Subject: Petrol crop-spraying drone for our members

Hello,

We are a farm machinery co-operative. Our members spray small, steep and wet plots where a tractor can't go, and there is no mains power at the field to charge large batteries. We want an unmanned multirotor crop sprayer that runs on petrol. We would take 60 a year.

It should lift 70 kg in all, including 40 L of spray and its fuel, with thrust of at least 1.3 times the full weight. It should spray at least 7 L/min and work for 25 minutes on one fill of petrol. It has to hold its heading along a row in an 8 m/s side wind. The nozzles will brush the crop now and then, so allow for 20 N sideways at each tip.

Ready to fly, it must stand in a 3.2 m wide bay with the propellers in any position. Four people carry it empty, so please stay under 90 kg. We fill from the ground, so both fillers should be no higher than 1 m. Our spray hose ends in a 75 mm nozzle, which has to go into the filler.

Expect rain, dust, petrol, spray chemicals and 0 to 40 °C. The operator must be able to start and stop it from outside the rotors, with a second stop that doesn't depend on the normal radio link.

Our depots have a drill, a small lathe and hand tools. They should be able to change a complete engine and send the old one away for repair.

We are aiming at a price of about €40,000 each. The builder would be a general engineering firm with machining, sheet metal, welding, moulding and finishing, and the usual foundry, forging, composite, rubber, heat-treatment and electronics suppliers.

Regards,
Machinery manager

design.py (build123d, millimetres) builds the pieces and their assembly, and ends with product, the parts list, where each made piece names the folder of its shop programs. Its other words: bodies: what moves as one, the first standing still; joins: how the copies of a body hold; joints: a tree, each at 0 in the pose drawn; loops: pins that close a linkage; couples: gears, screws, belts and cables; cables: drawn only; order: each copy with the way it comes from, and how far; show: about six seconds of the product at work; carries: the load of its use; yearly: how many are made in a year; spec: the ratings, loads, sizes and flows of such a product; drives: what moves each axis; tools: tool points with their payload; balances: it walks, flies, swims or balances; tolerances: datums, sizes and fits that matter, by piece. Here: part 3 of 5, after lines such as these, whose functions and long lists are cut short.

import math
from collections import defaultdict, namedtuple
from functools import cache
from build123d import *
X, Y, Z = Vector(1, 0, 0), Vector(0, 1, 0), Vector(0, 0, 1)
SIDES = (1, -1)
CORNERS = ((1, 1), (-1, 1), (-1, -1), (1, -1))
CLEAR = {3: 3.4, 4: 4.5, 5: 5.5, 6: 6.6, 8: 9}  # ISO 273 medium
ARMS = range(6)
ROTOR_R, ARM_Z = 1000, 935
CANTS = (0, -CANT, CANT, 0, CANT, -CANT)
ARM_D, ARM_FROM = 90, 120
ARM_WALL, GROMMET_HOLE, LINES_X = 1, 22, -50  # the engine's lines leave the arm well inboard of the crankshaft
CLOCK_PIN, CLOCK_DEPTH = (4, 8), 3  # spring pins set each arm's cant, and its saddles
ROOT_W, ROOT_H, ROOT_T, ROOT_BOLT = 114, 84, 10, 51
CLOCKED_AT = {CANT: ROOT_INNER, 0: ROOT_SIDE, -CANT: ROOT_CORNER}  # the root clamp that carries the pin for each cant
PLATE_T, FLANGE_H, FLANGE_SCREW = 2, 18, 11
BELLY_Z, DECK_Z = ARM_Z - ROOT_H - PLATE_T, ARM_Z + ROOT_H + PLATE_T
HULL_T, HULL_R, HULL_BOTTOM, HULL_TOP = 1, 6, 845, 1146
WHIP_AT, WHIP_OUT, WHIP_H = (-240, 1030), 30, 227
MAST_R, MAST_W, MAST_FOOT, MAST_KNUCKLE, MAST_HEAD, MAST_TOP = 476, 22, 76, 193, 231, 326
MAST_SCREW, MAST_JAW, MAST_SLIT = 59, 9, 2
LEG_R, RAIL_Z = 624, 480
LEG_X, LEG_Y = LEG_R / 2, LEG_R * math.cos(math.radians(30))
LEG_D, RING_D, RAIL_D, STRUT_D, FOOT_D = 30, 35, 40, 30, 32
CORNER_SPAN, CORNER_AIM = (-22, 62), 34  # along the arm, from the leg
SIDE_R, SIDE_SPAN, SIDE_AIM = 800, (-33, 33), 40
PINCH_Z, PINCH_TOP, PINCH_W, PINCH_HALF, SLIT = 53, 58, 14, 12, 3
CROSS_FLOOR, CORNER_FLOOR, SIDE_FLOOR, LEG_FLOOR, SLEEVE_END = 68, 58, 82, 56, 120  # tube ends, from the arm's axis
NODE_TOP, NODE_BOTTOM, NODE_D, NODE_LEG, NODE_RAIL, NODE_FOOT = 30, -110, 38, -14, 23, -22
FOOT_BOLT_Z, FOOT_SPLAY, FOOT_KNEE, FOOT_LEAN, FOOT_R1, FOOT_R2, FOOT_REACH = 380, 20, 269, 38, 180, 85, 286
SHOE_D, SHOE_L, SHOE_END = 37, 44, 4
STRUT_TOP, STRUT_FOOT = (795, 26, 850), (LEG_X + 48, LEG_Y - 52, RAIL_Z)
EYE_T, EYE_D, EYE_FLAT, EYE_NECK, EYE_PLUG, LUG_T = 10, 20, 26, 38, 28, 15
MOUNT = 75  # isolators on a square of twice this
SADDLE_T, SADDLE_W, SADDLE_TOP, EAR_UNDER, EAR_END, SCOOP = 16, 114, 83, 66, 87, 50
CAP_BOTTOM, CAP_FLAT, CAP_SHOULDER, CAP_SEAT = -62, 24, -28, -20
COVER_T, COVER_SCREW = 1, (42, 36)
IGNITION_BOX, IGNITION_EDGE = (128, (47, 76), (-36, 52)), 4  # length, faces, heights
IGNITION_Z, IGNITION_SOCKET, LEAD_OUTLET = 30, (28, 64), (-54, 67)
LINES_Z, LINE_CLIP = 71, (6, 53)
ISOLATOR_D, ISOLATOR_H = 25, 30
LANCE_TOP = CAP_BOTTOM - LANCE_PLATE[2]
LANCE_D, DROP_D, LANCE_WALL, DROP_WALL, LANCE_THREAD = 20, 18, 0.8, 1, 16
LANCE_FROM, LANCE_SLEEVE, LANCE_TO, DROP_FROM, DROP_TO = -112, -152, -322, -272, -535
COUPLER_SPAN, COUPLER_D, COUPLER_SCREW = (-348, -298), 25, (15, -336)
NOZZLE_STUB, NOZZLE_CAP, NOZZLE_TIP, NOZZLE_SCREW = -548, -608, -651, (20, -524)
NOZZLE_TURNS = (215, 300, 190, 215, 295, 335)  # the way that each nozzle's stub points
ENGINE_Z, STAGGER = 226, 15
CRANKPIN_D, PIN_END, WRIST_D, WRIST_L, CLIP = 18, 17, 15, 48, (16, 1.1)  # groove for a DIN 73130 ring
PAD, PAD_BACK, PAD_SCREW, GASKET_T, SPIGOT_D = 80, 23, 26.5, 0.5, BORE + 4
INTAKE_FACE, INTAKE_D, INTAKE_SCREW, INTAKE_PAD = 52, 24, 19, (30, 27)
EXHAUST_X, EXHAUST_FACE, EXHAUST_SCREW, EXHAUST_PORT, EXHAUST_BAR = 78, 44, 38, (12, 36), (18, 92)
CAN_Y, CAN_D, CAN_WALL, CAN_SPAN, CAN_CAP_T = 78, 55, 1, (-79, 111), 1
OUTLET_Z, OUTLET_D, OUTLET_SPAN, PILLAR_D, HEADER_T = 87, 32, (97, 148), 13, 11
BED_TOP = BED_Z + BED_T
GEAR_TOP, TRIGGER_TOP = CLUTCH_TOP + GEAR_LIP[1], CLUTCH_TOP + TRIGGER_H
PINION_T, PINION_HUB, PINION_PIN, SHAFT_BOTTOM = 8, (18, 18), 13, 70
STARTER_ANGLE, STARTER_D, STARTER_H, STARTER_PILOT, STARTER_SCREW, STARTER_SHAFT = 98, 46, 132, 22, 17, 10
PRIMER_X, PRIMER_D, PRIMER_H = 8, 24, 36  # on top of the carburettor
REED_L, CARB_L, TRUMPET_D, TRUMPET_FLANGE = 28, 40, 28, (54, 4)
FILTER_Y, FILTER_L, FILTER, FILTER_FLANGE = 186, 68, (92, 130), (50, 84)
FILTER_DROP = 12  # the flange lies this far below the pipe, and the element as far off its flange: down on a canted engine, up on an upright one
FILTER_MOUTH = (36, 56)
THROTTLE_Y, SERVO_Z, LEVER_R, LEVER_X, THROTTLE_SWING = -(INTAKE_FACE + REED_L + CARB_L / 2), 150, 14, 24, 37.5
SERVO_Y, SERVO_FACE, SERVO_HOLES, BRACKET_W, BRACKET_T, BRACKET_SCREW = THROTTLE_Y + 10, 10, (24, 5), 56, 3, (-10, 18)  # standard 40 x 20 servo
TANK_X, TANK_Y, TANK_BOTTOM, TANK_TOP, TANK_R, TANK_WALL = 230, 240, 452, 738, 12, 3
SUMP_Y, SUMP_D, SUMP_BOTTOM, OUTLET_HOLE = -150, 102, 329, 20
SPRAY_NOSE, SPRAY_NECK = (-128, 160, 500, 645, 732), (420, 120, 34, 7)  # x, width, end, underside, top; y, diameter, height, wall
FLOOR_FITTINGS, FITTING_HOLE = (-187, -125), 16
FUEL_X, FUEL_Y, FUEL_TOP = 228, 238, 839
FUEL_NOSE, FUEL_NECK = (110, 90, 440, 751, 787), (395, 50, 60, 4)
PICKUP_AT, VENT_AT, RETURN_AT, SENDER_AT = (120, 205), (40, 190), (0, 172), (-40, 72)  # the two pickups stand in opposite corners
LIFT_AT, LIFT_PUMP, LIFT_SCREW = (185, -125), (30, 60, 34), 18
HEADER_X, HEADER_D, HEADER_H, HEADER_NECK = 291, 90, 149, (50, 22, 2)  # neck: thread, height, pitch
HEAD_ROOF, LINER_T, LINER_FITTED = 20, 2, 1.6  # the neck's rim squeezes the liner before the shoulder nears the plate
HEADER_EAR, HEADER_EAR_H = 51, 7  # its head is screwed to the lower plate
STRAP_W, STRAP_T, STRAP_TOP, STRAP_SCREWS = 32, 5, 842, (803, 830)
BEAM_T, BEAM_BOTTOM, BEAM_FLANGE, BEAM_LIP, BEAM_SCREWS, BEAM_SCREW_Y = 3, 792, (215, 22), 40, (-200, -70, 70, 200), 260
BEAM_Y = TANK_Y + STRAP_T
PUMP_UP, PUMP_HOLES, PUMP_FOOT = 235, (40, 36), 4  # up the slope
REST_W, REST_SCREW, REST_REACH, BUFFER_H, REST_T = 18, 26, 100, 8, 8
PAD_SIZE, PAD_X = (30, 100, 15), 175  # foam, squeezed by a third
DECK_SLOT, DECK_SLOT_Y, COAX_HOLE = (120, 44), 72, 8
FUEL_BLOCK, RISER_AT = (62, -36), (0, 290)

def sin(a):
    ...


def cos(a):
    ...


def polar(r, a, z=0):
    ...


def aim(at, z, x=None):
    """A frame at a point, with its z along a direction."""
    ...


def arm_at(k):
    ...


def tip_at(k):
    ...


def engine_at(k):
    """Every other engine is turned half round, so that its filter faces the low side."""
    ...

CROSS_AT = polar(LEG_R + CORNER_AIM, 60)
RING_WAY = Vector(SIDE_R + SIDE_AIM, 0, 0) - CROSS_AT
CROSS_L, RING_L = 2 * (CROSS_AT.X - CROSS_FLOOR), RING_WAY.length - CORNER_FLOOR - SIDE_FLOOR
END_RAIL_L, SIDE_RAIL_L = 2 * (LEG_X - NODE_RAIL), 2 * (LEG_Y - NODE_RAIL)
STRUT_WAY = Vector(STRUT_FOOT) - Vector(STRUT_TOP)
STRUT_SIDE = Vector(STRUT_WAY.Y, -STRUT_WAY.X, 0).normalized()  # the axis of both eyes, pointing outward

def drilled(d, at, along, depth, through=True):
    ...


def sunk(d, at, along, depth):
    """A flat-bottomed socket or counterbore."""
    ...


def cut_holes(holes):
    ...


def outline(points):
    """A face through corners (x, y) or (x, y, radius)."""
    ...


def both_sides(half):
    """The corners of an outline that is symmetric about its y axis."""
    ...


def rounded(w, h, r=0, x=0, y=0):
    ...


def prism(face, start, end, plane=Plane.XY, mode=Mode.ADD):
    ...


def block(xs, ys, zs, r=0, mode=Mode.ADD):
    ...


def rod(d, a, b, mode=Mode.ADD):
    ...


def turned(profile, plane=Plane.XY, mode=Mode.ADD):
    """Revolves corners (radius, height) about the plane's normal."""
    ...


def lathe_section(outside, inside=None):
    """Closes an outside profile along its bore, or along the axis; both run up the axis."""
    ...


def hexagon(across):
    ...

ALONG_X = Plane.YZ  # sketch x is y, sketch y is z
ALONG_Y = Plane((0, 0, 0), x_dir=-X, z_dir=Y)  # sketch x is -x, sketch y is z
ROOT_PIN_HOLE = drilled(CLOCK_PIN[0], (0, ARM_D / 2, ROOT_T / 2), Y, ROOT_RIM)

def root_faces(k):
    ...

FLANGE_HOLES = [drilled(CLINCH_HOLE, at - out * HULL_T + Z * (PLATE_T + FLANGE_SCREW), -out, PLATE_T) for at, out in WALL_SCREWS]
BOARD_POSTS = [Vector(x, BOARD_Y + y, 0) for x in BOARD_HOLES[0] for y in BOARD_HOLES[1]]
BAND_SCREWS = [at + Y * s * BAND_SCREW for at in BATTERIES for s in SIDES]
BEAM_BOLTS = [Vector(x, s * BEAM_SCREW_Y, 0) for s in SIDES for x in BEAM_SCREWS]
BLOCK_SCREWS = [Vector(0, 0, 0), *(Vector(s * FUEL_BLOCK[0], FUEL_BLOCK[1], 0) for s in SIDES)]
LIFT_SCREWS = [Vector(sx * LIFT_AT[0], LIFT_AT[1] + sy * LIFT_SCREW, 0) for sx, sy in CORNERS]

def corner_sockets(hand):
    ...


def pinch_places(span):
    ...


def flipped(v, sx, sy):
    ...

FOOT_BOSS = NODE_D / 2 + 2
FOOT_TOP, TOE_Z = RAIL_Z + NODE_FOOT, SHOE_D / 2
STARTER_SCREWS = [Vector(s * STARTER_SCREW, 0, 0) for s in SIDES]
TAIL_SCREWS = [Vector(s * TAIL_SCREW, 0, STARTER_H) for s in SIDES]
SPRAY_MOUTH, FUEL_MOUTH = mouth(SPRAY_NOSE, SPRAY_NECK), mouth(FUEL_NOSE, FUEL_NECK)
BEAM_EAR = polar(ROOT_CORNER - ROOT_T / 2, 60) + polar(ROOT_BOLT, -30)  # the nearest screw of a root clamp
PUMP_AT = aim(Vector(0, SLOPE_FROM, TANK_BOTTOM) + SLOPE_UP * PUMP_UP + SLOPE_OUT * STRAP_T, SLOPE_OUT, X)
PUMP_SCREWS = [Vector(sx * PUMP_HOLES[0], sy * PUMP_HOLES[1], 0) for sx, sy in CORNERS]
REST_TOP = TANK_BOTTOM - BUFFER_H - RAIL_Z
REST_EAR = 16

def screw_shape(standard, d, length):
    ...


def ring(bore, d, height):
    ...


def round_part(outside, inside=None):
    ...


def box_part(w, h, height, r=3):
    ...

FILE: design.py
def make_circlip():
    with BuildPart() as part:
        add(ring(CLIP[0] - 2, CLIP[0], 1))
        block((-WRIST_D, 0), (-1.5, 1.5), (0, 1), mode=Mode.SUBTRACT)
    return part.part


PLUG_REACH = 8


def make_spark_plug():
    with BuildPart() as part:
        turned(lathe_section([(5, -PLUG_REACH), (5, 0), (6.8, 0), (6.8, 3), (4, 3), (4, 22), (2, 22), (2, 27)]))
        prism(hexagon(14), 2, 8)
    return part.part


def make_plug_cap():
    with BuildPart() as part:
        turned([(4, 9), (9.5, 9), (9.5, 30), (7, 34), (0, 34), (0, 27.5), (4, 27.5)])
        rod(8, (0, -4, 30), (0, -16, 30))
    return part.part


def intake_holes(length):
    return [drilled(INTAKE_D, (0, 0, 0), Z, length), *(drilled(CLEAR[5], (0, s * INTAKE_SCREW, 0), Z, length) for s in SIDES)]


def make_reed_block():
    with BuildPart() as part:
        prism(rounded(INTAKE_PAD[0], 2 * INTAKE_PAD[1], 6), 0, REED_L)
        prism(rounded(40, 34, 4), 4, REED_L - 6)
        cut_holes(intake_holes(REED_L))
    return part.part


FUEL_NIPPLE = Vector(-28, THROTTLE_Y, ENGINE_Z - 28)
PRIMER_HOLE = sunk(8, (PRIMER_X, 26, CARB_L / 2), -Y, 9)


def make_carburettor():
    with BuildPart() as part:
        prism(rounded(40, 52, 6), 0, CARB_L)
        prism(rounded(34, 32, 5, 0, CARB_L / 2), -33, -20, ALONG_X)  # diaphragm pump
        rod(4, (FUEL_NIPPLE.X, 0, CARB_L / 2), (FUEL_NIPPLE.X, FUEL_NIPPLE.Z - ENGINE_Z, CARB_L / 2))
        for z in (12, 28):
            rod(5, (-13, 0, z), (-13, 36, z))  # mixture screws
        cut_holes([*intake_holes(CARB_L), drilled(5.05, (20, 0, CARB_L / 2), -X, 38), PRIMER_HOLE])
    return part.part


def make_primer():
    """A ribbed solenoid valve on top of the carburettor."""
    r = PRIMER_D / 2
    ribs = [p for z in range(6, PRIMER_H, 6) for p in ((r, z), (r, z + 3), (r - 1.5, z + 3), (r - 1.5, z + 6))]
    return round_part([(4, -6), (4, 0), (7, 0), (7, 6), *ribs])


LEVER_T, LINK_T = 2, 3
LEVER_TOP = LEVER_X + LEVER_T + LINK_T + 0.2


def lever():
    """A servo horn or throttle lever, with the sleeve that the link's eye turns on."""
    prism(rounded(LEVER_R + 9, 9, 4.5, LEVER_R / 2), LEVER_X, LEVER_X + LEVER_T)
    rod(5, (LEVER_R, 0, LEVER_X), (LEVER_R, 0, LEVER_TOP))
    rod(3, (LEVER_R, 0, LEVER_X), (LEVER_R, 0, LEVER_TOP), Mode.SUBTRACT)


def make_throttle():
    with BuildPart() as part:
        rod(5, (0, 0, -17.9), (0, 0, LEVER_X))
        rod(INTAKE_D - 0.4, polar(-0.5, 45), polar(0.5, 45))
        lever()
    return part.part


def make_servo_horn():
    with BuildPart() as part:
        rod(6, (0, 0, 14), (0, 0, LEVER_X))
        lever()
    return part.part


SERVO_TAB = 2.5


def make_servo():
    """z is the output's axis, x points away from the engine."""
    x = THROTTLE_Y - SERVO_Y
    with BuildPart() as part:
        prism(rounded(40, 20, 1, x), -17, 20)
        prism(rounded(55, 19, 2, x), SERVO_FACE, SERVO_FACE + SERVO_TAB)
        rod(14, (0, 0, 20), (0, 0, 22))
        cut_holes([sunk(6.05, (0, 0, 22), -Z, 8.05), *(drilled(CLEAR[3], (x + sx * SERVO_HOLES[0], sy * SERVO_HOLES[1], SERVO_FACE), Z, SERVO_TAB) for sx, sy in CORNERS)])
    return part.part


def make_throttle_link():
    length = ENGINE_Z - SERVO_Z
    with BuildPart() as part:
        rod(2.5, (4, 0, LINK_T / 2), (length - 4, 0, LINK_T / 2))
        for x in (0, length):
            rod(10, (x, 0, 0), (x, 0, LINK_T))
            rod(5.08, (x, 0, 0), (x, 0, LINK_T), Mode.SUBTRACT)
    return part.part


LINK_WASHER = (9, 0.8)


def make_link_screw():
    """z = 0 lies under its captive washer, which keeps the link's eye on its sleeve."""
    with BuildPart() as part:
        add(Pos(0, 0, LINK_WASHER[1]) * screw_shape("ISO7380", 3, 6))
        rod(LINK_WASHER[0], (0, 0, 0), (0, 0, LINK_WASHER[1]))
    return part.part


def oval(w, h, start, end, mode=Mode.ADD, drop=FILTER_DROP):
    prism(Pos(0, -drop) * Face(Wire([Edge.make_ellipse(w / 2, h / 2)])), start, end, mode=mode)


def make_air_filter():
    """The origin is the middle of its mouth, which seats on the flange either way up."""
    w, h = FILTER
    with BuildPart() as part:
        oval(w, h, 3, 13)
        oval(w - 7, h - 7, 13, FILTER_L - 4)
        oval(w - 2, h - 2, FILTER_L - 4, FILTER_L + 3)
        oval(w - 34, h - 34, 7, FILTER_L - 1, Mode.SUBTRACT)
        oval(*FILTER_MOUTH, 0, 8, Mode.SUBTRACT, 0)
    return part.part


def make_filter_flange():
    with BuildPart() as part:
        oval(*FILTER_FLANGE, 0, 3)
        rod(TRUMPET_D + 8, (0, 0, -14), (0, 0, 0))
        rod(TRUMPET_D + 0.2, (0, 0, -14), (0, 0, 0), Mode.SUBTRACT)
        rod(4, (0, 0, -7), (0, TRUMPET_D, -7), Mode.SUBTRACT)
        rod(24, (0, 0, 0), (0, 0, 3), Mode.SUBTRACT)
    return part.part


STARTER_PLUG, STARTER_CONTROL = (Vector(STARTER_D / 2 + 6, 0, z) for z in (24, 38))


def make_starter():
    r = STARTER_D / 2
    with BuildPart() as part:
        turned(lathe_section([(STARTER_PILOT / 2, -3), (STARTER_PILOT / 2, 0), (r, 0), (r, 44), (r - 0.6, 44.6), (r, 45.2), (r, STARTER_H - 16), (r - 1, STARTER_H - 15), (r - 1, STARTER_H - 3), (r - 4, STARTER_H), (8, STARTER_H), (8, STARTER_H + 4)]))
        rod(12, (0, 0, STARTER_PLUG.Z), STARTER_PLUG)
        rod(8, (0, 0, STARTER_CONTROL.Z), STARTER_CONTROL)
        cut_holes([sunk(STARTER_SHAFT + 0.05, (0, 0, -3), Z, 23.05), *(sunk(4, at, Z, 8) for at in STARTER_SCREWS), *(sunk(4, at, -Z, 8) for at in TAIL_SCREWS)])
    return part.part


PINION_Z, PICKUP_TIP = GEAR_TOP + 1, TRIGGER_TOP + 1.5 - BED_TOP


def make_starter_shaft():
    with BuildPart() as part:
        rod(STARTER_SHAFT, (0, 0, PINION_Z - PINION_HUB[1] - BED_TOP), (0, 0, 20))
        cut_holes([drilled(3, (STARTER_SHAFT / 2, 0, PINION_Z - PINION_PIN - BED_TOP), -X, STARTER_SHAFT + 1)])
    return part.part


def make_ignition_box():
    length, (inner, outer), heights = IGNITION_BOX
    with BuildPart() as part:
        block((-length / 2, length / 2), (inner, outer), heights)
        fillet(part.edges().filter_by(lambda edge: edge.center().Y > inner + 1), IGNITION_EDGE)
        prism(rounded(2 * MOUNT + SADDLE_T, 16, 3, 0, IGNITION_Z), SADDLE_W / 2, SADDLE_W / 2 + 3, ALONG_Y)
        prism(rounded(14, 14, 2, *IGNITION_SOCKET), heights[1], heights[1] + 12)  # supply socket
        rod(9, (*LEAD_OUTLET, heights[1]), (*LEAD_OUTLET, heights[1] + 10))
        cut_holes([drilled(CLEAR[4], (s * MOUNT, SADDLE_W / 2, IGNITION_Z), Y, 3) for s in SIDES])
    return part.part


def make_line_clip():
    """z = 0 lies on the ignition box; the line runs along y."""
    eye = LINES_Z - IGNITION_BOX[2][1]
    with BuildPart() as part:
        prism(rounded(16, 11, 2), 0, 2)
        block((-3, 3), (-3, 3), (0, eye))
        rod(11, (0, -3, eye), (0, 3, eye))
        rod(7.2, (0, -3, eye), (0, 3, eye), Mode.SUBTRACT)
        block((-1.8, 1.8), (-3, 3), (eye, eye + 6), mode=Mode.SUBTRACT)
    return part.part


STUDS = (22, 14)


def make_isolator():
    r = ISOLATOR_D / 2
    return round_part([(3, -STUDS[0]), (3, 0), (r, 0), (r, 3), (r - 1, 8), (r - 1, ISOLATOR_H - 8), (r, ISOLATOR_H - 3), (r, ISOLATOR_H), (3, ISOLATOR_H), (3, ISOLATOR_H + STUDS[1])])


def make_grommet():
    """z = 0 lies on the arm's outside."""
    r = GROMMET_HOLE / 2
    return round_part([(r + 2, -5.2), (r + 2, -3.2), (r, -3.2), (r, 0), (r + 2, 0), (r + 2, 1.5), (r, 2.5)], [(8, -5.2), (8, 2.5)])


def make_arm_ring():
    r = ARM_D / 2 - ARM_WALL
    return round_part([(r + 1, -3, 1), (r + 1, 0), (r + 0.3, 0), (r + 0.3, 8), (r - 0.5, 10)], [(r - 3, -3, 2), (r - 3, 10)])


def make_edge_trim():
    """x = 0 lies on the wall's outside, y = 0 on its edge."""
    with BuildPart() as part:
        block((-HULL_T - 1.5, 1.5), (-6, 2), (0, 60), 1.4)
        block((-HULL_T, 0), (-6, 0), (0, 60), mode=Mode.SUBTRACT)
    return part.part


NOZZLE_BARB = DROP_TO + 14


def make_nozzle_body():
    """Slit socket, hose barb, hollow stem, shut-off stub and anti-drip diaphragm valve."""
    valve = Vector(cos(42), 0, -sin(42))
    root = Vector(0, 0, NOZZLE_STUB - 24)
    with BuildPart() as part:
        turned(lathe_section([(8, NOZZLE_CAP - 14), (8, NOZZLE_CAP), (9.5, NOZZLE_CAP), (9.5, NOZZLE_STUB - 9), (14, NOZZLE_STUB - 8), (14, NOZZLE_STUB + 7), (12, NOZZLE_STUB + 9), (12, DROP_TO + 7), (16, DROP_TO + 7), (16, DROP_TO + 15), (12, DROP_TO + 15), (12, DROP_TO + 20)]))
        rod(14, (0, 0, NOZZLE_STUB), (54, 0, NOZZLE_STUB))
        rod(17, root, root + valve * 26)
        turned(lathe_section([(13, 26), (17, 29), (17, 43), (13, 48)]), Plane(root, z_dir=valve))
        x, z = NOZZLE_SCREW
        block((0, x + 5), (-7, 7), (z - 5, z + 5), 2)
        cut_holes([sunk(DROP_D, (0, 0, DROP_TO + 20), -Z, 20), drilled(CLEAR[4], (x, 7, z), -Y, 14)])
        block((0, x + 6), (-1, 1), (DROP_TO + 1, DROP_TO + 20), mode=Mode.SUBTRACT)
        rod(6.5, (0, 0, DROP_TO), (0, 0, NOZZLE_BARB))
        cut_holes([drilled(4.5, (0, 0, NOZZLE_BARB), -Z, NOZZLE_BARB - NOZZLE_CAP + 14)])
    return part.part


def make_nozzle_cap():
    with BuildPart() as part:
        turned(lathe_section([(4, NOZZLE_TIP), (6.5, NOZZLE_TIP + 3), (6.5, NOZZLE_TIP + 11), (11, NOZZLE_TIP + 13), (13.5, NOZZLE_CAP - 18), (13.5, NOZZLE_CAP - 8), (10.5, NOZZLE_CAP)]))
        prism(outline(both_sides([(19, NOZZLE_TIP + 7, 2), (19, NOZZLE_CAP - 16, 4), (10, NOZZLE_CAP - 2)])), -2.5, 2.5, ALONG_X)
        cut_holes([sunk(16, (0, 0, NOZZLE_CAP), -Z, 14), drilled(1.5, (0, 0, NOZZLE_TIP), Z, 30)])
    return part.part


def make_shoe():
    r, bore = SHOE_D / 2, FOOT_D / 2 - 0.35
    with BuildPart() as part:
        turned([(bore, -SHOE_L), (FOOT_D / 2 + 0.8, -SHOE_L), (r, 14 - SHOE_L), (r, SHOE_END, 1.5), (0, SHOE_END), (0, 0), (bore, 0)])
    return part.part


def make_whip():
    """x points out of the wall."""
    with BuildPart() as part:
        rod(6, (-8, 0, 0), (0, 0, 0))
        rod(14, (0, 0, 0), (WHIP_OUT, 0, 0))
        turned([(0, -9), (7.2, -9, 3), (7.2, 60), (3.5, WHIP_H, 3), (0, WHIP_H)], Plane.XY.shift_origin((WHIP_OUT, 0, 0)))
    return part.part


def make_satellite_antenna():
    with BuildPart() as part:
        turned([(0, MAST_FOOT - 24), (7, MAST_FOOT - 24), (7, MAST_KNUCKLE - 8), (10, MAST_KNUCKLE - 6), (10, MAST_KNUCKLE + 6), (7, MAST_KNUCKLE + 8), (7, MAST_HEAD), (12, MAST_HEAD + 2), (12, MAST_HEAD + 36), (9, MAST_HEAD + 40), (9, MAST_TOP, 3), (0, MAST_TOP)])
    return part.part


def screw_cap(neck_d, d, depth, ribs):
    """z = 0 lies on the neck's top."""
    turned([(neck_d / 2, -depth), (d / 2, -depth), (d / 2, 5, 3), (0, 5), (0, 0), (neck_d / 2, 0)])
    for k in range(ribs):
        prism(Rot(0, 0, 360 * k / ribs) * rounded(4, 5, 1, d / 2), -depth, 1)


def filler_neck(sizes):
    """z = 0 lies on the tank, to which the flange is spin-welded."""
    r, height, wall = sizes[1] / 2, *sizes[2:]
    return round_part([(r - 7, -TANK_WALL), (r - 7, 0), (r + 4, 0), (r + 4, 3), (r, 5), (r, height)], [(r - 9, -TANK_WALL), (r - 9, 2), (r - wall, 8), (r - wall, height)])


def make_spray_cap():
    with BuildPart() as part:
        screw_cap(SPRAY_NECK[1], SPRAY_NECK[1] + 12, 22, 12)
        rod(36, (0, 0, 5), (0, 0, 10))  # lets air in and no liquid out
    return part.part


def make_strainer():
    r, height, wall = SPRAY_NECK[1] / 2, *SPRAY_NECK[2:]
    side = [(r - 9, 2), (r - wall - 0.2, 8), (r - wall - 0.2, height)]
    return round_part([(0, -70), (r - 16, -70), *side], [(0, -69), (r - 17, -69), *((q - 1, z) for q, z in side)])


def make_fuel_cap():
    with BuildPart() as part:
        screw_cap(FUEL_NECK[1], FUEL_NECK[1] + 10, 18, 8)
    return part.part


HEADER_PORTS, HEAD_FOOT = {"inlet": (-1, -8), "outlet": (-1, 1), "overflow": (1, 1)}, PLATE_T - HEAD_ROOF  # ports: side, height


def make_header_cap():
    with BuildPart() as part:
        screw_cap(HEADER_NECK[0], HEADER_D - 6, -HEAD_FOOT, 0)
        for s, z in HEADER_PORTS.values():
            rod(4, (0, s * 34, z), (0, s * 50, z))
        rod(4, (0, 0, 0), (0, 0, -12))
        for s in SIDES:
            prism(rounded(12, 20, 5, 0, s * (HEADER_EAR - 4)), HEAD_FOOT, HEAD_FOOT + HEADER_EAR_H)
            cut_holes([sunk(4, (0, s * HEADER_EAR, HEAD_FOOT), Z, HEADER_EAR_H)])
    return part.part


def make_header_pickup():
    """z = 0 lies on the head's roof; the felt filter hangs just over the floor."""
    end = TANK_WALL + 3 - HEADER_H - HEADER_NECK[1] - LINER_FITTED
    return round_part([(8, end), (8, end + 20), (3, end + 22), (3, -2)], [(1.5, end), (1.5, -13), (1.8, -12), (1.8, -2)])


def push_fitting(d, flange):
    """z = 0 lies on the tank's outside, z points away from it."""
    turned(lathe_section([(d / 2 - 1, -9), (d / 2, -7), (d / 2, 0), (flange / 2, 0), (flange / 2, 4)]))


OUTLET_DROP, OUTLET_BARB = 58, 30


def make_sump_fitting():
    with BuildPart() as part:
        push_fitting(OUTLET_HOLE, 34)
        prism(hexagon(28), 4, 28)
        cut_holes([drilled(10, (0, 0, -9), Z, 37), sunk(16, (0, 0, 28), -Z, 12)])
    return part.part


def make_sump_elbow():
    with BuildPart() as part:
        rod(16, (0, 0, 16), (0, 0, OUTLET_DROP))
        turned([(0, -14), (13, -14, 5), (13, 14, 3), (6, 14), (6, OUTLET_BARB), (0, OUTLET_BARB)], Plane((0, 0, OUTLET_DROP), z_dir=-Y))
        rod(9, (0, 0, 16), (0, 0, OUTLET_DROP + 4), Mode.SUBTRACT)
        rod(9, (0, 0, OUTLET_DROP), (0, -OUTLET_BARB, OUTLET_DROP), Mode.SUBTRACT)
    return part.part


def make_drain_plug():
    with BuildPart() as part:
        push_fitting(FITTING_HOLE, 24)
        prism(hexagon(25), 4, 22)
    return part.part


PICKUP_H = 26


def bung():
    """A rubber plug that seals in the tank's hole and spreads behind its wall."""
    r = FITTING_HOLE / 2
    turned(lathe_section([(r - 1, -9), (r + 0.8, -TANK_WALL - 1), (r + 0.8, -TANK_WALL), (r + 0.5, -TANK_WALL), (r + 0.5, 0), (r + 4, 0), (r + 4, 4), (6, 4), (6, PICKUP_H + 6)]))


def make_fuel_pickup():
    with BuildPart() as part:
        bung()
        rod(6, (0, 0, TANK_TOP + TANK_WALL + 2 - FUEL_TOP), (0, 0, 0))
        rod(4, (0, 0, PICKUP_H), (0, -18, PICKUP_H))
    return part.part


def make_fuel_return():
    with BuildPart() as part:
        bung()
        rod(4, (-18, 0, PICKUP_H), (18, 0, PICKUP_H))
    return part.part


def make_fuel_sender():
    with BuildPart() as part:
        bung()
        rod(10, (0, 0, TANK_TOP + TANK_WALL + 3 - FUEL_TOP), (0, 0, 0))
    return part.part


LIFT_BARB = LIFT_PUMP[1] / 2 + 8
LIFT_PORTS = {"inlet": (LIFT_BARB, 28), "outlet": (LIFT_BARB, 10), "balance": (-LIFT_BARB, 10)}  # y, z; the last two are the ends of its outlet tee


def make_lift_pump():
    with BuildPart() as part:
        add(box_part(*LIFT_PUMP, 5))
        for y, z in LIFT_PORTS.values():
            rod(4, (0, 0, z), (0, y, z))
        cut_holes([sunk(4, (0, s * LIFT_SCREW, 0), Z, 7) for s in SIDES])
    return part.part


def make_fuel_vent():
    with BuildPart() as part:
        bung()
        rod(4, (0, 0, PICKUP_H), (0, 18, PICKUP_H))
    return part.part


PUMP_AXIS, PUMP_PORT = 36, (46, 44)


def make_pump():
    with BuildPart() as part:
        prism(rounded(2 * PUMP_HOLES[0] + 16, 2 * PUMP_HOLES[1] + 14, 6), 0, PUMP_FOOT)
        block((-34, 20), (-16, 16), (0, 20))
        rod(52, (-62, 0, PUMP_AXIS), (20, 0, PUMP_AXIS))
        prism(rounded(58, 64, 10, 0, PUMP_AXIS - 2), 20, 70, ALONG_X)
        rod(12, (PUMP_PORT[0], -PUMP_PORT[1], PUMP_AXIS), (PUMP_PORT[0], PUMP_PORT[1], PUMP_AXIS))
        rod(8, (PUMP_PORT[0], -PUMP_PORT[1], PUMP_AXIS), (PUMP_PORT[0], PUMP_PORT[1], PUMP_AXIS), Mode.SUBTRACT)
        rod(30.1, (-62, 0, PUMP_AXIS), (-11.95, 0, PUMP_AXIS), Mode.SUBTRACT)
        cut_holes([drilled(CLEAR[4], at, Z, PUMP_FOOT) for at in PUMP_SCREWS])
    return part.part


def make_pump_rotor():
    with BuildPart() as part:
        rod(30, (-62, 0, PUMP_AXIS), (-12, 0, PUMP_AXIS))
    return part.part


SPRAY_LANE, WIRE_LANE, MANIFOLD_INLET, MANIFOLD_BARB = -12, 12, 30, 34  # lanes: heights in an arm


def make_spray_manifold():
    top = ARM_Z + SPRAY_LANE - BELLY_Z - PLATE_T
    with BuildPart() as part:
        rod(44, (0, 0, 0), (0, 0, top + 12))
        for k in ARMS:
            rod(8, (0, 0, top), polar(MANIFOLD_BARB, 60 * k, top))
        rod(12, (0, 0, MANIFOLD_INLET), (0, MANIFOLD_BARB, MANIFOLD_INLET))
        for k in ARMS:
            rod(5, (0, 0, top), polar(MANIFOLD_BARB, 60 * k, top), Mode.SUBTRACT)
        rod(8, (0, 0, MANIFOLD_INLET), (0, MANIFOLD_BARB, MANIFOLD_INLET), Mode.SUBTRACT)
        rod(24, (0, 0, MANIFOLD_INLET - 8), (0, 0, top + 6), Mode.SUBTRACT)
        cut_holes([sunk(5, (0, 0, 0), Z, 12)])
    return part.part


BLOCK_BARB, BLOCK_PITCH, BLOCK_INLET = 34, 10, (26, 17)


def make_fuel_block():
    with BuildPart() as part:
        prism(rounded(22, 34, 4), 0, 24)
        for k in (-1, 0, 1):
            rod(4, (0, k * BLOCK_PITCH, 0), (0, k * BLOCK_PITCH, BLOCK_BARB))
        rod(4, (0, 0, BLOCK_INLET[1]), (BLOCK_INLET[0], 0, BLOCK_INLET[1]))
        cut_holes([sunk(5, (0, 0, 0), Z, 12)])
    return part.part


def make_stop_button():
    return round_part([(7, -30), (7, -12), (8, -12), (8, 0), (11, 0), (11, 5), (6, 5), (6, 11), (15, 11), (15, 17), (11, 21)])


def make_main_switch():
    return round_part([(7, -30), (7, -12), (8, -12), (8, 0), (11, 0), (11, 2), (6, 3), (6, 5)])


# ---------------------------------------------------------------- putting it together

places, bodies = defaultdict(list), defaultdict(list, frame=[])
joins, joints, loops, couples, drives, cables = [], [], [], [], [], []
SCREW_NAMES = {"ISO4762": "Screw", "ISO7380": "Button screw", "ISO10642": "Countersunk screw"}
screws = {}


def numbers(v):
    return [round(c, 4) for c in v]


def point(at, p=(0, 0, 0)):
    return list((at * Pos(p)).position)


def heading(at, way):
    """Not rounded: the pins of one linkage must be parallel on a canted engine too."""
    return list((at * Pos(way)).position - at.position)


def copy_of(piece, at, body="frame"):
    places[piece].append(at)
    bodies[body].append(f"{piece}-{len(places[piece])}")
    return bodies[body][-1]


def step(steps, names, at, way, travel):
    steps.append({"put": names, "from": heading(at, way), "travel": travel} if steps else {"put": names})


def put(steps, piece, at, way=Z, travel=60, body="frame", join=()):
    """One step: a copy, or several side by side, that come along their own axis `way`. join: (copy, kind) pairs."""
    spots = at if isinstance(at, list) else [at]
    names = [copy_of(piece, spot, body) for spot in spots]
    step(steps, names, spots[0], way, travel)
    joins.extend([name, other, kind] for name in names for other, kind in join)
    return names if isinstance(at, list) else names[0]


def put_unit(steps, fixed, moving, at, way, travel, body, moving_at=None):
    """A bought unit's fixed and moving part."""
    names = [copy_of(fixed, at), copy_of(moving, moving_at or at, body)]
    step(steps, names, at, way, travel)
    return names


def put_group(steps, name, own, at, way, travel):
    steps.append({"group": name, "steps": own})
    steps.append({"put": ["@" + name], "from": heading(at, way), "travel": travel} if len(steps) > 1 else {"put": ["@" + name]})


def screw(steps, standard, d, length, at, body="frame", travel=None):
    piece = f"{SCREW_NAMES[standard]} M{d}x{length}"
    screws[piece] = (standard, d, length)
    return put(steps, piece, at, Z, travel or length + 2, body)


def hinge(name, on, at, way=Z, **more):
    joints.append({"name": name, "type": "hinge", "on": on, "moves": name, "at": point(at), "axis": heading(at, way), **more})


def bearing(steps, kind, at, travel, rotor, journal):
    """Returns the outer ring."""
    outer, inner = put_unit(steps, f"{kind} outer ring", f"{kind} inner ring", at, Z, travel, rotor)
    joins.append([inner, journal, "press"])
    return outer


FLIP = Rot(0, 180, 0)


def cage_side(k):
    """The half of the tube cage under side arm k: bonded in a jig, then set on its feet."""
    steps, lower, turn = [], [], Rot(0, 0, 60 * k)
    collars = {k: put(steps, "Side collar", arm_at(k) * Pos(SIDE_R, 0, 0))}
    rail = put(lower, "Side rail", turn * aim((LEG_X, NODE_RAIL - LEG_Y, RAIL_Z), Y))
    nodes = {}
    for s, hand in zip(SIDES, ("Right", "Left")):
        j, way = (k + s) % 6, -flipped(RING_WAY, 1, s).normalized()
        tie = put(steps, "Ring tube", turn * aim(Vector(SIDE_R + SIDE_AIM, 0, ARM_Z) + way * SIDE_FLOOR, way), join=[(collars[k], "glue")])
        collars[j] = put(steps, f"{hand} collar", arm_at(j) * Pos(LEG_R, 0, 0), -corner_sockets(s)[1].way, join=[(tie, "glue")])
        nodes[j] = put(lower, f"{hand} node", turn * Pos(LEG_X, s * LEG_Y, RAIL_Z), Y * s, join=[(rail, "glue")])
        put(lower, "Leg", turn * Pos(LEG_X, s * LEG_Y, RAIL_Z + NODE_LEG), join=[(nodes[j], "glue"), (collars[j], "glue")])
    put_group(steps, f"legs {k + 1}", lower, turn, -Z, 90)
    for s in SIDES:
        leg = turn * Pos(LEG_X, s * LEG_Y, 0) * Rot(0, 0, s * FOOT_SPLAY)
        toe = put(steps, "Foot", leg, -Z, 100)
        screw(steps, "ISO4762", 5, 50, leg * aim((FOOT_BOSS, 0, FOOT_BOLT_Z), X))
        put(steps, "Lock nut M5", leg * aim((-FOOT_BOSS, 0, FOOT_BOLT_Z), -X), travel=15)
        put(steps, "Shoe", leg * aim((FOOT_REACH, 0, TOE_Z), X), join=[(toe, "press")])
    return steps, collars, nodes, rail


def cage(order):
    right, collars, nodes, right_rail = cage_side(0)
    left, left_collars, left_nodes, left_rail = cage_side(3)
    collars.update(left_collars)
    nodes.update(left_nodes)
    order += right
    for s, pair in zip(SIDES, ((1, 2), (5, 4))):
        put(order, "Cross tube", aim((CROSS_L / 2, s * CROSS_AT.Y, ARM_Z), -X), join=[(collars[j], "glue") for j in pair])
        put(order, "End rail", aim((END_RAIL_L / 2, s * LEG_Y, RAIL_Z), -X), join=[(nodes[j], "glue") for j in pair])
    put_group(order, "left side", left, Location(), -X, 60)
    return collars, (right_rail, left_rail)


def struts(order, k):
    turn = Rot(0, 0, 60 * k)
    for s in SIDES:
        top, foot, out, way = (flipped(v, 1, s) for v in (STRUT_TOP, STRUT_FOOT, STRUT_SIDE, STRUT_WAY.normalized()))
        own = []
        strut = put(own, "Strut", turn * aim(top + way * EYE_NECK, way))
        for at, along in ((top, way), (foot, -way)):
            put(own, "Strut eye", turn * aim(at, along, out.cross(along)), -Z, 40, join=[(strut, "glue")])
        put_group(order, strut.lower(), own, turn, out, 40)
        screw(order, "ISO4762", 8, 25, [turn * aim(at + out * (EYE_T / 2), out) for at in (top, foot)])


def root_clamps(steps, arms, half):
    """Screws the upper (0) or lower (180) clamps to their plate; returns the places of their long screws. Four of the lower screws also carry the tank beams."""
    seats = {k: [arm_at(k) * aim((r, 0, 0), -X, -Y) * Rot(0, 0, half) for r in root_faces(k)] for k in ARMS}
    for k in ARMS:
        clamps = put(steps, "Root clamp", seats[k], -Y, 30, join=[(arms[k], "clamp")])
        if half == 0:
            j = root_faces(k).index(CLOCKED_AT[CANTS[k]])
            put(steps, "Clocking pin", seats[k][j] * aim(ROOT_PIN_HOLE.at - Y * CLOCK_DEPTH, Y), -Z, 12, join=[(clamps[j], "press")])
    on_ear = lambda at: any((flipped(BEAM_EAR, sx, sy) + Z * BELLY_Z - at.position).length < 1 for sx, sy in CORNERS)
    heads = lambda x: [head * Pos(0, 0, BEAM_T * on_ear(head)) for k in ARMS for at in seats[k] for head in [at * aim((x, ROOT_H + PLATE_T, ROOT_T / 2), Y)]]
    screw(steps, "ISO4762", 5, 12, heads(-ROOT_BOLT))
    return heads(ROOT_BOLT)


def flange_nuts(steps, plate, z):
    for hole in FLANGE_HOLES:
        put(steps, "Clinch nut", aim(hole.at + hole.along * PLATE_T + Z * z, hole.along), travel=10, join=[(plate, "press")])


def header_at(s):
    return Pos(s * HEADER_X, 0, BELLY_Z) * Rot(0, 0, 90 - 90 * s)

def centre_frame(order, collars):
    arms = {}
    for k in (0, 3, 1, 2, 4, 5):
        at = tip_at(k) * Pos(ARM_FROM - ROTOR_R, 0, 0)
        arms[k] = put(order, "Arm", at, X, 760, join=[(collars[k], "clamp")])
        put(order, "Arm ring", at * aim((0, 0, 0), X), -Z, 15, join=[(arms[k], "press")])
        if k % 3 == 0:
            mast = arm_at(k) * Pos(MAST_R, 0, 0)
            clamp = put(order, "Mast clamp", mast, -X, MAST_R - ARM_FROM + 20, join=[(arms[k], "clamp")])
            screw(order, "ISO4762", 4, 25, mast * Pos(0, MAST_SCREW, MAST_JAW))
            put(order, "Lock nut M4", mast * Pos(0, MAST_SCREW, -MAST_JAW) * FLIP, travel=15)
            put(order, "Satellite antenna", mast, join=[(clamp, "glue")])
    own = []
    lower = put(own, "Lower plate", Pos(0, 0, BELLY_Z))
    put(own, "Slot edging", Pos(0, RISER_AT[1] + 6, BELLY_Z), travel=15, join=[(lower, "snap")])
    flange_nuts(own, lower, BELLY_Z)
    floor = BELLY_Z + PLATE_T
    put(own, "Spray manifold", Pos(0, 0, floor))
    put(own, "Fuel block", [Pos(s * FUEL_BLOCK[0], FUEL_BLOCK[1], floor) * Rot(0, 0, -90 + 60 * s) for s in SIDES])
    screw(own, "ISO7380", 5, 10, [Pos(at + Z * BELLY_Z) * FLIP for at in BLOCK_SCREWS])
    put(own, "Lift pump", [Pos(s * LIFT_AT[0], LIFT_AT[1], floor) for s in SIDES])
    screw(own, "ISO7380", 4, 8, [Pos(at + Z * BELLY_Z) * FLIP for at in LIFT_SCREWS])
    put(own, "Tank pad", [Pos(s * PAD_X, 0, BELLY_Z - PAD_SIZE[2]) for s in SIDES], -Z, join=[(lower, "glue")])
    for turn in (0, 180):
        put(own, "Tank beam", Rot(0, 0, turn), -Z)
    screw(own, "ISO7380", 5, 12, [Pos(at + Z * floor) for at in BEAM_BOLTS])
    put(own, "Lock nut M5", [Pos(at + Z * (BELLY_Z - BEAM_T)) * FLIP for at in BEAM_BOLTS], travel=15)
    caps = put(own, "Header cap", [Pos(s * HEADER_X, 0, BELLY_Z + HEAD_ROOF) for s in SIDES])
    screw(own, "ISO7380", 4, 8, [header_at(s) * Pos(0, side * HEADER_EAR, 0) * FLIP for s in SIDES for side in SIDES])
    from_below = root_clamps(own, arms, 180)
    order += [{"group": "belly", "steps": own}, {"put": ["@belly"], "path": [[0, 0, -180], [1500, 0, 0]]}]
    own = []
    deck = put(own, "Upper plate", Pos(0, 0, DECK_Z - PLATE_T))
    for piece, s in zip(("Rear cable entry", "Front cable entry"), SIDES):
        put(own, piece, Pos(0, s * DECK_SLOT_Y, DECK_Z - PLATE_T), travel=15, join=[(deck, "snap")])
    flange_nuts(own, deck, DECK_Z - PLATE_T)
    put(own, "Clinch nut", [Pos(at + Z * (DECK_Z - PLATE_T)) * FLIP for at in BAND_SCREWS], travel=10, join=[(deck, "press")])
    put(own, "Board post", [Pos(at + Z * (DECK_Z - PLATE_T)) for at in BOARD_POSTS], -Z, 15, join=[(deck, "press")])
    from_above = root_clamps(own, arms, 0)
    put_group(order, "deck", own, Location(), Z, 360)
    for heads in (from_above, from_below):
        screw(order, "ISO4762", 5, 100, heads)
    for k in ARMS:
        r, span = (LEG_R, CORNER_SPAN) if k % 3 else (SIDE_R, SIDE_SPAN)
        screw(order, "ISO4762", 5, 25, [arm_at(k) * aim((r + x, -PINCH_HALF, PINCH_Z), -Y) for x in pinch_places(span)])
    for k in (0, 3):
        struts(order, k)
    return arms, deck, caps


def tanks(order, rails, caps):
    for s, cap in zip(SIDES, caps):
        at = header_at(s) * Pos(0, 0, HEAD_ROOF)
        put(order, "Header seal", at * Pos(0, 0, -LINER_T), -Z, 30)
        put(order, "Header pickup", at, -Z, 30, join=[(cap, "press")])
        put(order, "Header tank", at * Pos(0, 0, -LINER_FITTED - HEADER_NECK[1]), -Z, HEADER_H + HEADER_NECK[1])
    own = []
    tank = put(own, "Fuel tank", Location())
    put(own, "Fuel pickup", [Rot(0, 0, turn) * Pos(*PICKUP_AT, FUEL_TOP) for turn in (0, 180)], travel=110, join=[(tank, "snap")])
    for piece, at, travel in (("Fuel vent", VENT_AT, 20), ("Fuel return", RETURN_AT, 20), ("Fuel sender", SENDER_AT, 110)):
        put(own, piece, Pos(*at, FUEL_TOP), travel=travel, join=[(tank, "snap")])
    put(own, "Fuel neck", Pos(FUEL_MOUTH.at), travel=15, join=[(tank, "weld")])
    put(own, "Fuel cap", Pos(FUEL_MOUTH.at + Z * FUEL_NECK[2]), travel=30)
    put_group(order, "fuel", own, Location(), -Z, 500)
    own = []
    tank = put(own, "Spray tank", Location())
    put(own, "Spray neck", Pos(SPRAY_MOUTH.at), travel=15, join=[(tank, "weld")])
    put(own, "Strainer", Pos(SPRAY_MOUTH.at), travel=110)
    put(own, "Spray cap", Pos(SPRAY_MOUTH.at + Z * SPRAY_NECK[2]), travel=30)
    put(own, "Drain plug", [Pos(x, SUMP_Y, TANK_BOTTOM) * FLIP for x in FLOOR_FITTINGS], travel=20, join=[(tank, "weld")])
    outlet = Pos(0, SUMP_Y, SUMP_BOTTOM) * Rot(180, 0, 0)
    fitting = put(own, "Sump fitting", outlet, travel=20, join=[(tank, "weld")])
    put(own, "Sump elbow", outlet, travel=20, join=[(fitting, "press")])  # a push-in joint with collet and O-ring
    put_group(order, "spray", own, Location(), -Z, 400)
    own = []
    put(own, "Tank strap", Location())
    pump = put_unit(own, "Pump", "Pump rotor", PUMP_AT, Z, 30, "pump")
    screw(own, "ISO4762", 4, 8, [PUMP_AT * Pos(at + Z * PUMP_FOOT) for at in PUMP_SCREWS])
    put_group(order, "strap", own, Location(), -Z, 600)
    hinge("pump", "frame", PUMP_AT * Pos(0, 0, PUMP_AXIS), X)
    drives.append({"joint": "pump", "by": pump, "rated": 0.3, "peak": 0.5, "speed": 18000, "brake": False})
    for s, rail in zip(SIDES, rails):
        screw(order, "ISO7380", 5, 8, [aim((0, s * (BEAM_Y + BEAM_T), z), Y * s) for z in STRAP_SCREWS])
        at, own = Pos(s * LEG_X, SUMP_Y, RAIL_Z) * Rot(0, 0, 90 - 90 * s), []
        put(own, "Tank rest", at, join=[(rail, "clamp")])
        put(own, "Buffer", at * Pos(-REST_REACH, 0, REST_TOP), travel=25)
        put(own, "Lock nut M5", at * Pos(-REST_REACH, 0, REST_TOP - REST_T) * FLIP, travel=15)
        put_group(order, f"rest {rail[10:]}", own, at, -Z, 60)
        put(order, "Rest cap", at, travel=30, join=[(rail, "clamp")])
        screw(order, "ISO4762", 5, 25, [at * Pos(x * REST_SCREW, 0, REST_EAR) for x in SIDES])


def arm_tip(order, k, arm):
    at = tip_at(k)
    for turn, x in ((0, LINES_X), (180, 0)):
        put(order, "Grommet", at * Rot(turn, 0, 0) * Pos(x, 0, ARM_D / 2), travel=15, join=[(arm, "snap")])
    spots = [at * Pos(s * MOUNT, 0, 0) for s in SIDES]
    for spot, saddle in zip(spots, put(order, "Saddle", spots, join=[(arm, "clamp")])):
        put(order, "Clocking pin", spot * Pos(0, 0, ARM_D / 2 - CLOCK_DEPTH), travel=12, join=[(saddle, "press")])
    put(order, "Saddle cap", spots, -Z, join=[(arm, "clamp")])
    screw(order, "ISO4762", 5, 30, [spot * Pos(0, s * ROOT_BOLT, CAP_SEAT) * FLIP for spot in spots for s in SIDES])
    cover = at * aim((MOUNT + SADDLE_T / 2, 0, 0), X, Y)
    put(order, "Tip cover", cover, travel=20)
    screw(order, "ISO7380", 4, 10, [cover * Pos(s * COVER_SCREW[0], COVER_SCREW[1] + 4, COVER_T) for s in SIDES])
    for turn in (0, 180):
        side = engine_at(k) * Rot(0, 0, turn)
        box = put(order, "Ignition box", side, Y)
        screw(order, "ISO7380", 4, 10, [side * aim((s * MOUNT, SADDLE_W / 2 + 3, IGNITION_Z), Y) for s in SIDES])
        put(order, "Line clip", side * Pos(*LINE_CLIP, IGNITION_BOX[2][1]), travel=20, join=[(box, "glue")])
    put(order, "Regulator", engine_at(k) * Pos(*REGULATOR_AT, IGNITION_BOX[2][1]), travel=20, join=[(box, "glue")])  # on foam tape, with a cable tie
    put(order, "Isolator", [at * Pos(sx * MOUNT, sy * MOUNT, SADDLE_TOP) for sx, sy in CORNERS], travel=30)
    own, lance = [], engine_at(k)
    put(own, "Lance plate", lance * Pos(0, 0, LANCE_TOP))
    socket = put(own, "Lance socket", lance, -Z, 20)
    put(own, "Lance nut", lance * Pos(0, 0, CAP_BOTTOM), travel=15)
    upper = put(own, "Lance tube", lance * Pos(0, 0, LANCE_TO), -Z, join=[(socket, "glue")])
    clamp = put(own, "Lance clamp", lance, -Z, 40, join=[(upper, "glue")])
    drop = put(own, "Drop tube", lance * Pos(0, 0, DROP_TO), -Z, 90, join=[(clamp, "clamp")])
    screw(own, "ISO4762", 4, 20, lance * aim((COUPLER_SCREW[0], 7, COUPLER_SCREW[1]), Y))
    put(own, "Lock nut M4", lance * aim((COUPLER_SCREW[0], -7, COUPLER_SCREW[1]), -Y), travel=15)
    nozzle = lance * Rot(0, 0, NOZZLE_TURNS[k] - 60 * k - 180 * (k % 2))
    body = put(own, "Nozzle body", nozzle, -Z, 30, join=[(drop, "clamp")])  # with both clamps slack, the drop tube slides up and bares the barb
    screw(own, "ISO4762", 4, 20, nozzle * aim((NOZZLE_SCREW[0], 7, NOZZLE_SCREW[1]), Y))
    put(own, "Lock nut M4", nozzle * aim((NOZZLE_SCREW[0], -7, NOZZLE_SCREW[1]), -Y), travel=15)
    put(own, "Nozzle cap", nozzle, -Z, 20, join=[(body, "press")])  # a quarter-turn bayonet on a rubber seal
    put_group(order, f"lance {k + 1}", own, lance, -Z, 30)
    screw(order, "ISO4762", 5, 12, [spot * Pos(0, 0, LANCE_TOP) * FLIP for spot in spots])


REGULATOR, REGULATOR_AT = (40, 22, 16), (25, -60)


def silencer(steps, at, name):
    own, can_at = [], at * Pos(EXHAUST_X, CAN_Y, 0)
    can = put(own, "Silencer can", can_at)
    face = at * aim((EXHAUST_X, EXHAUST_FACE + GASKET_T, 0), Y, -X)
    put(own, "Silencer header", face, -Z, 70, join=[(can, "weld")])
    put(own, "Silencer outlet", at * aim((EXHAUST_X, OUTLET_SPAN[0], OUTLET_Z), Y), travel=20, join=[(can, "weld")])
    put(own, "Silencer end", can_at * Pos(0, 0, CAN_SPAN[0]), -Z, 15, join=[(can, "weld")])
    put(own, "Silencer end", can_at * Pos(0, 0, CAN_SPAN[1] - CAN_CAP_T), Z, 15, join=[(can, "weld")])
    put(steps, "Exhaust gasket", face * Pos(0, 0, -GASKET_T), travel=15)
    put_group(steps, name, own, at, Y, 40)
    screw(steps, "ISO4762", 5, 20, [face * Pos(0, s * EXHAUST_SCREW, HEADER_T) for s in SIDES], travel=80)
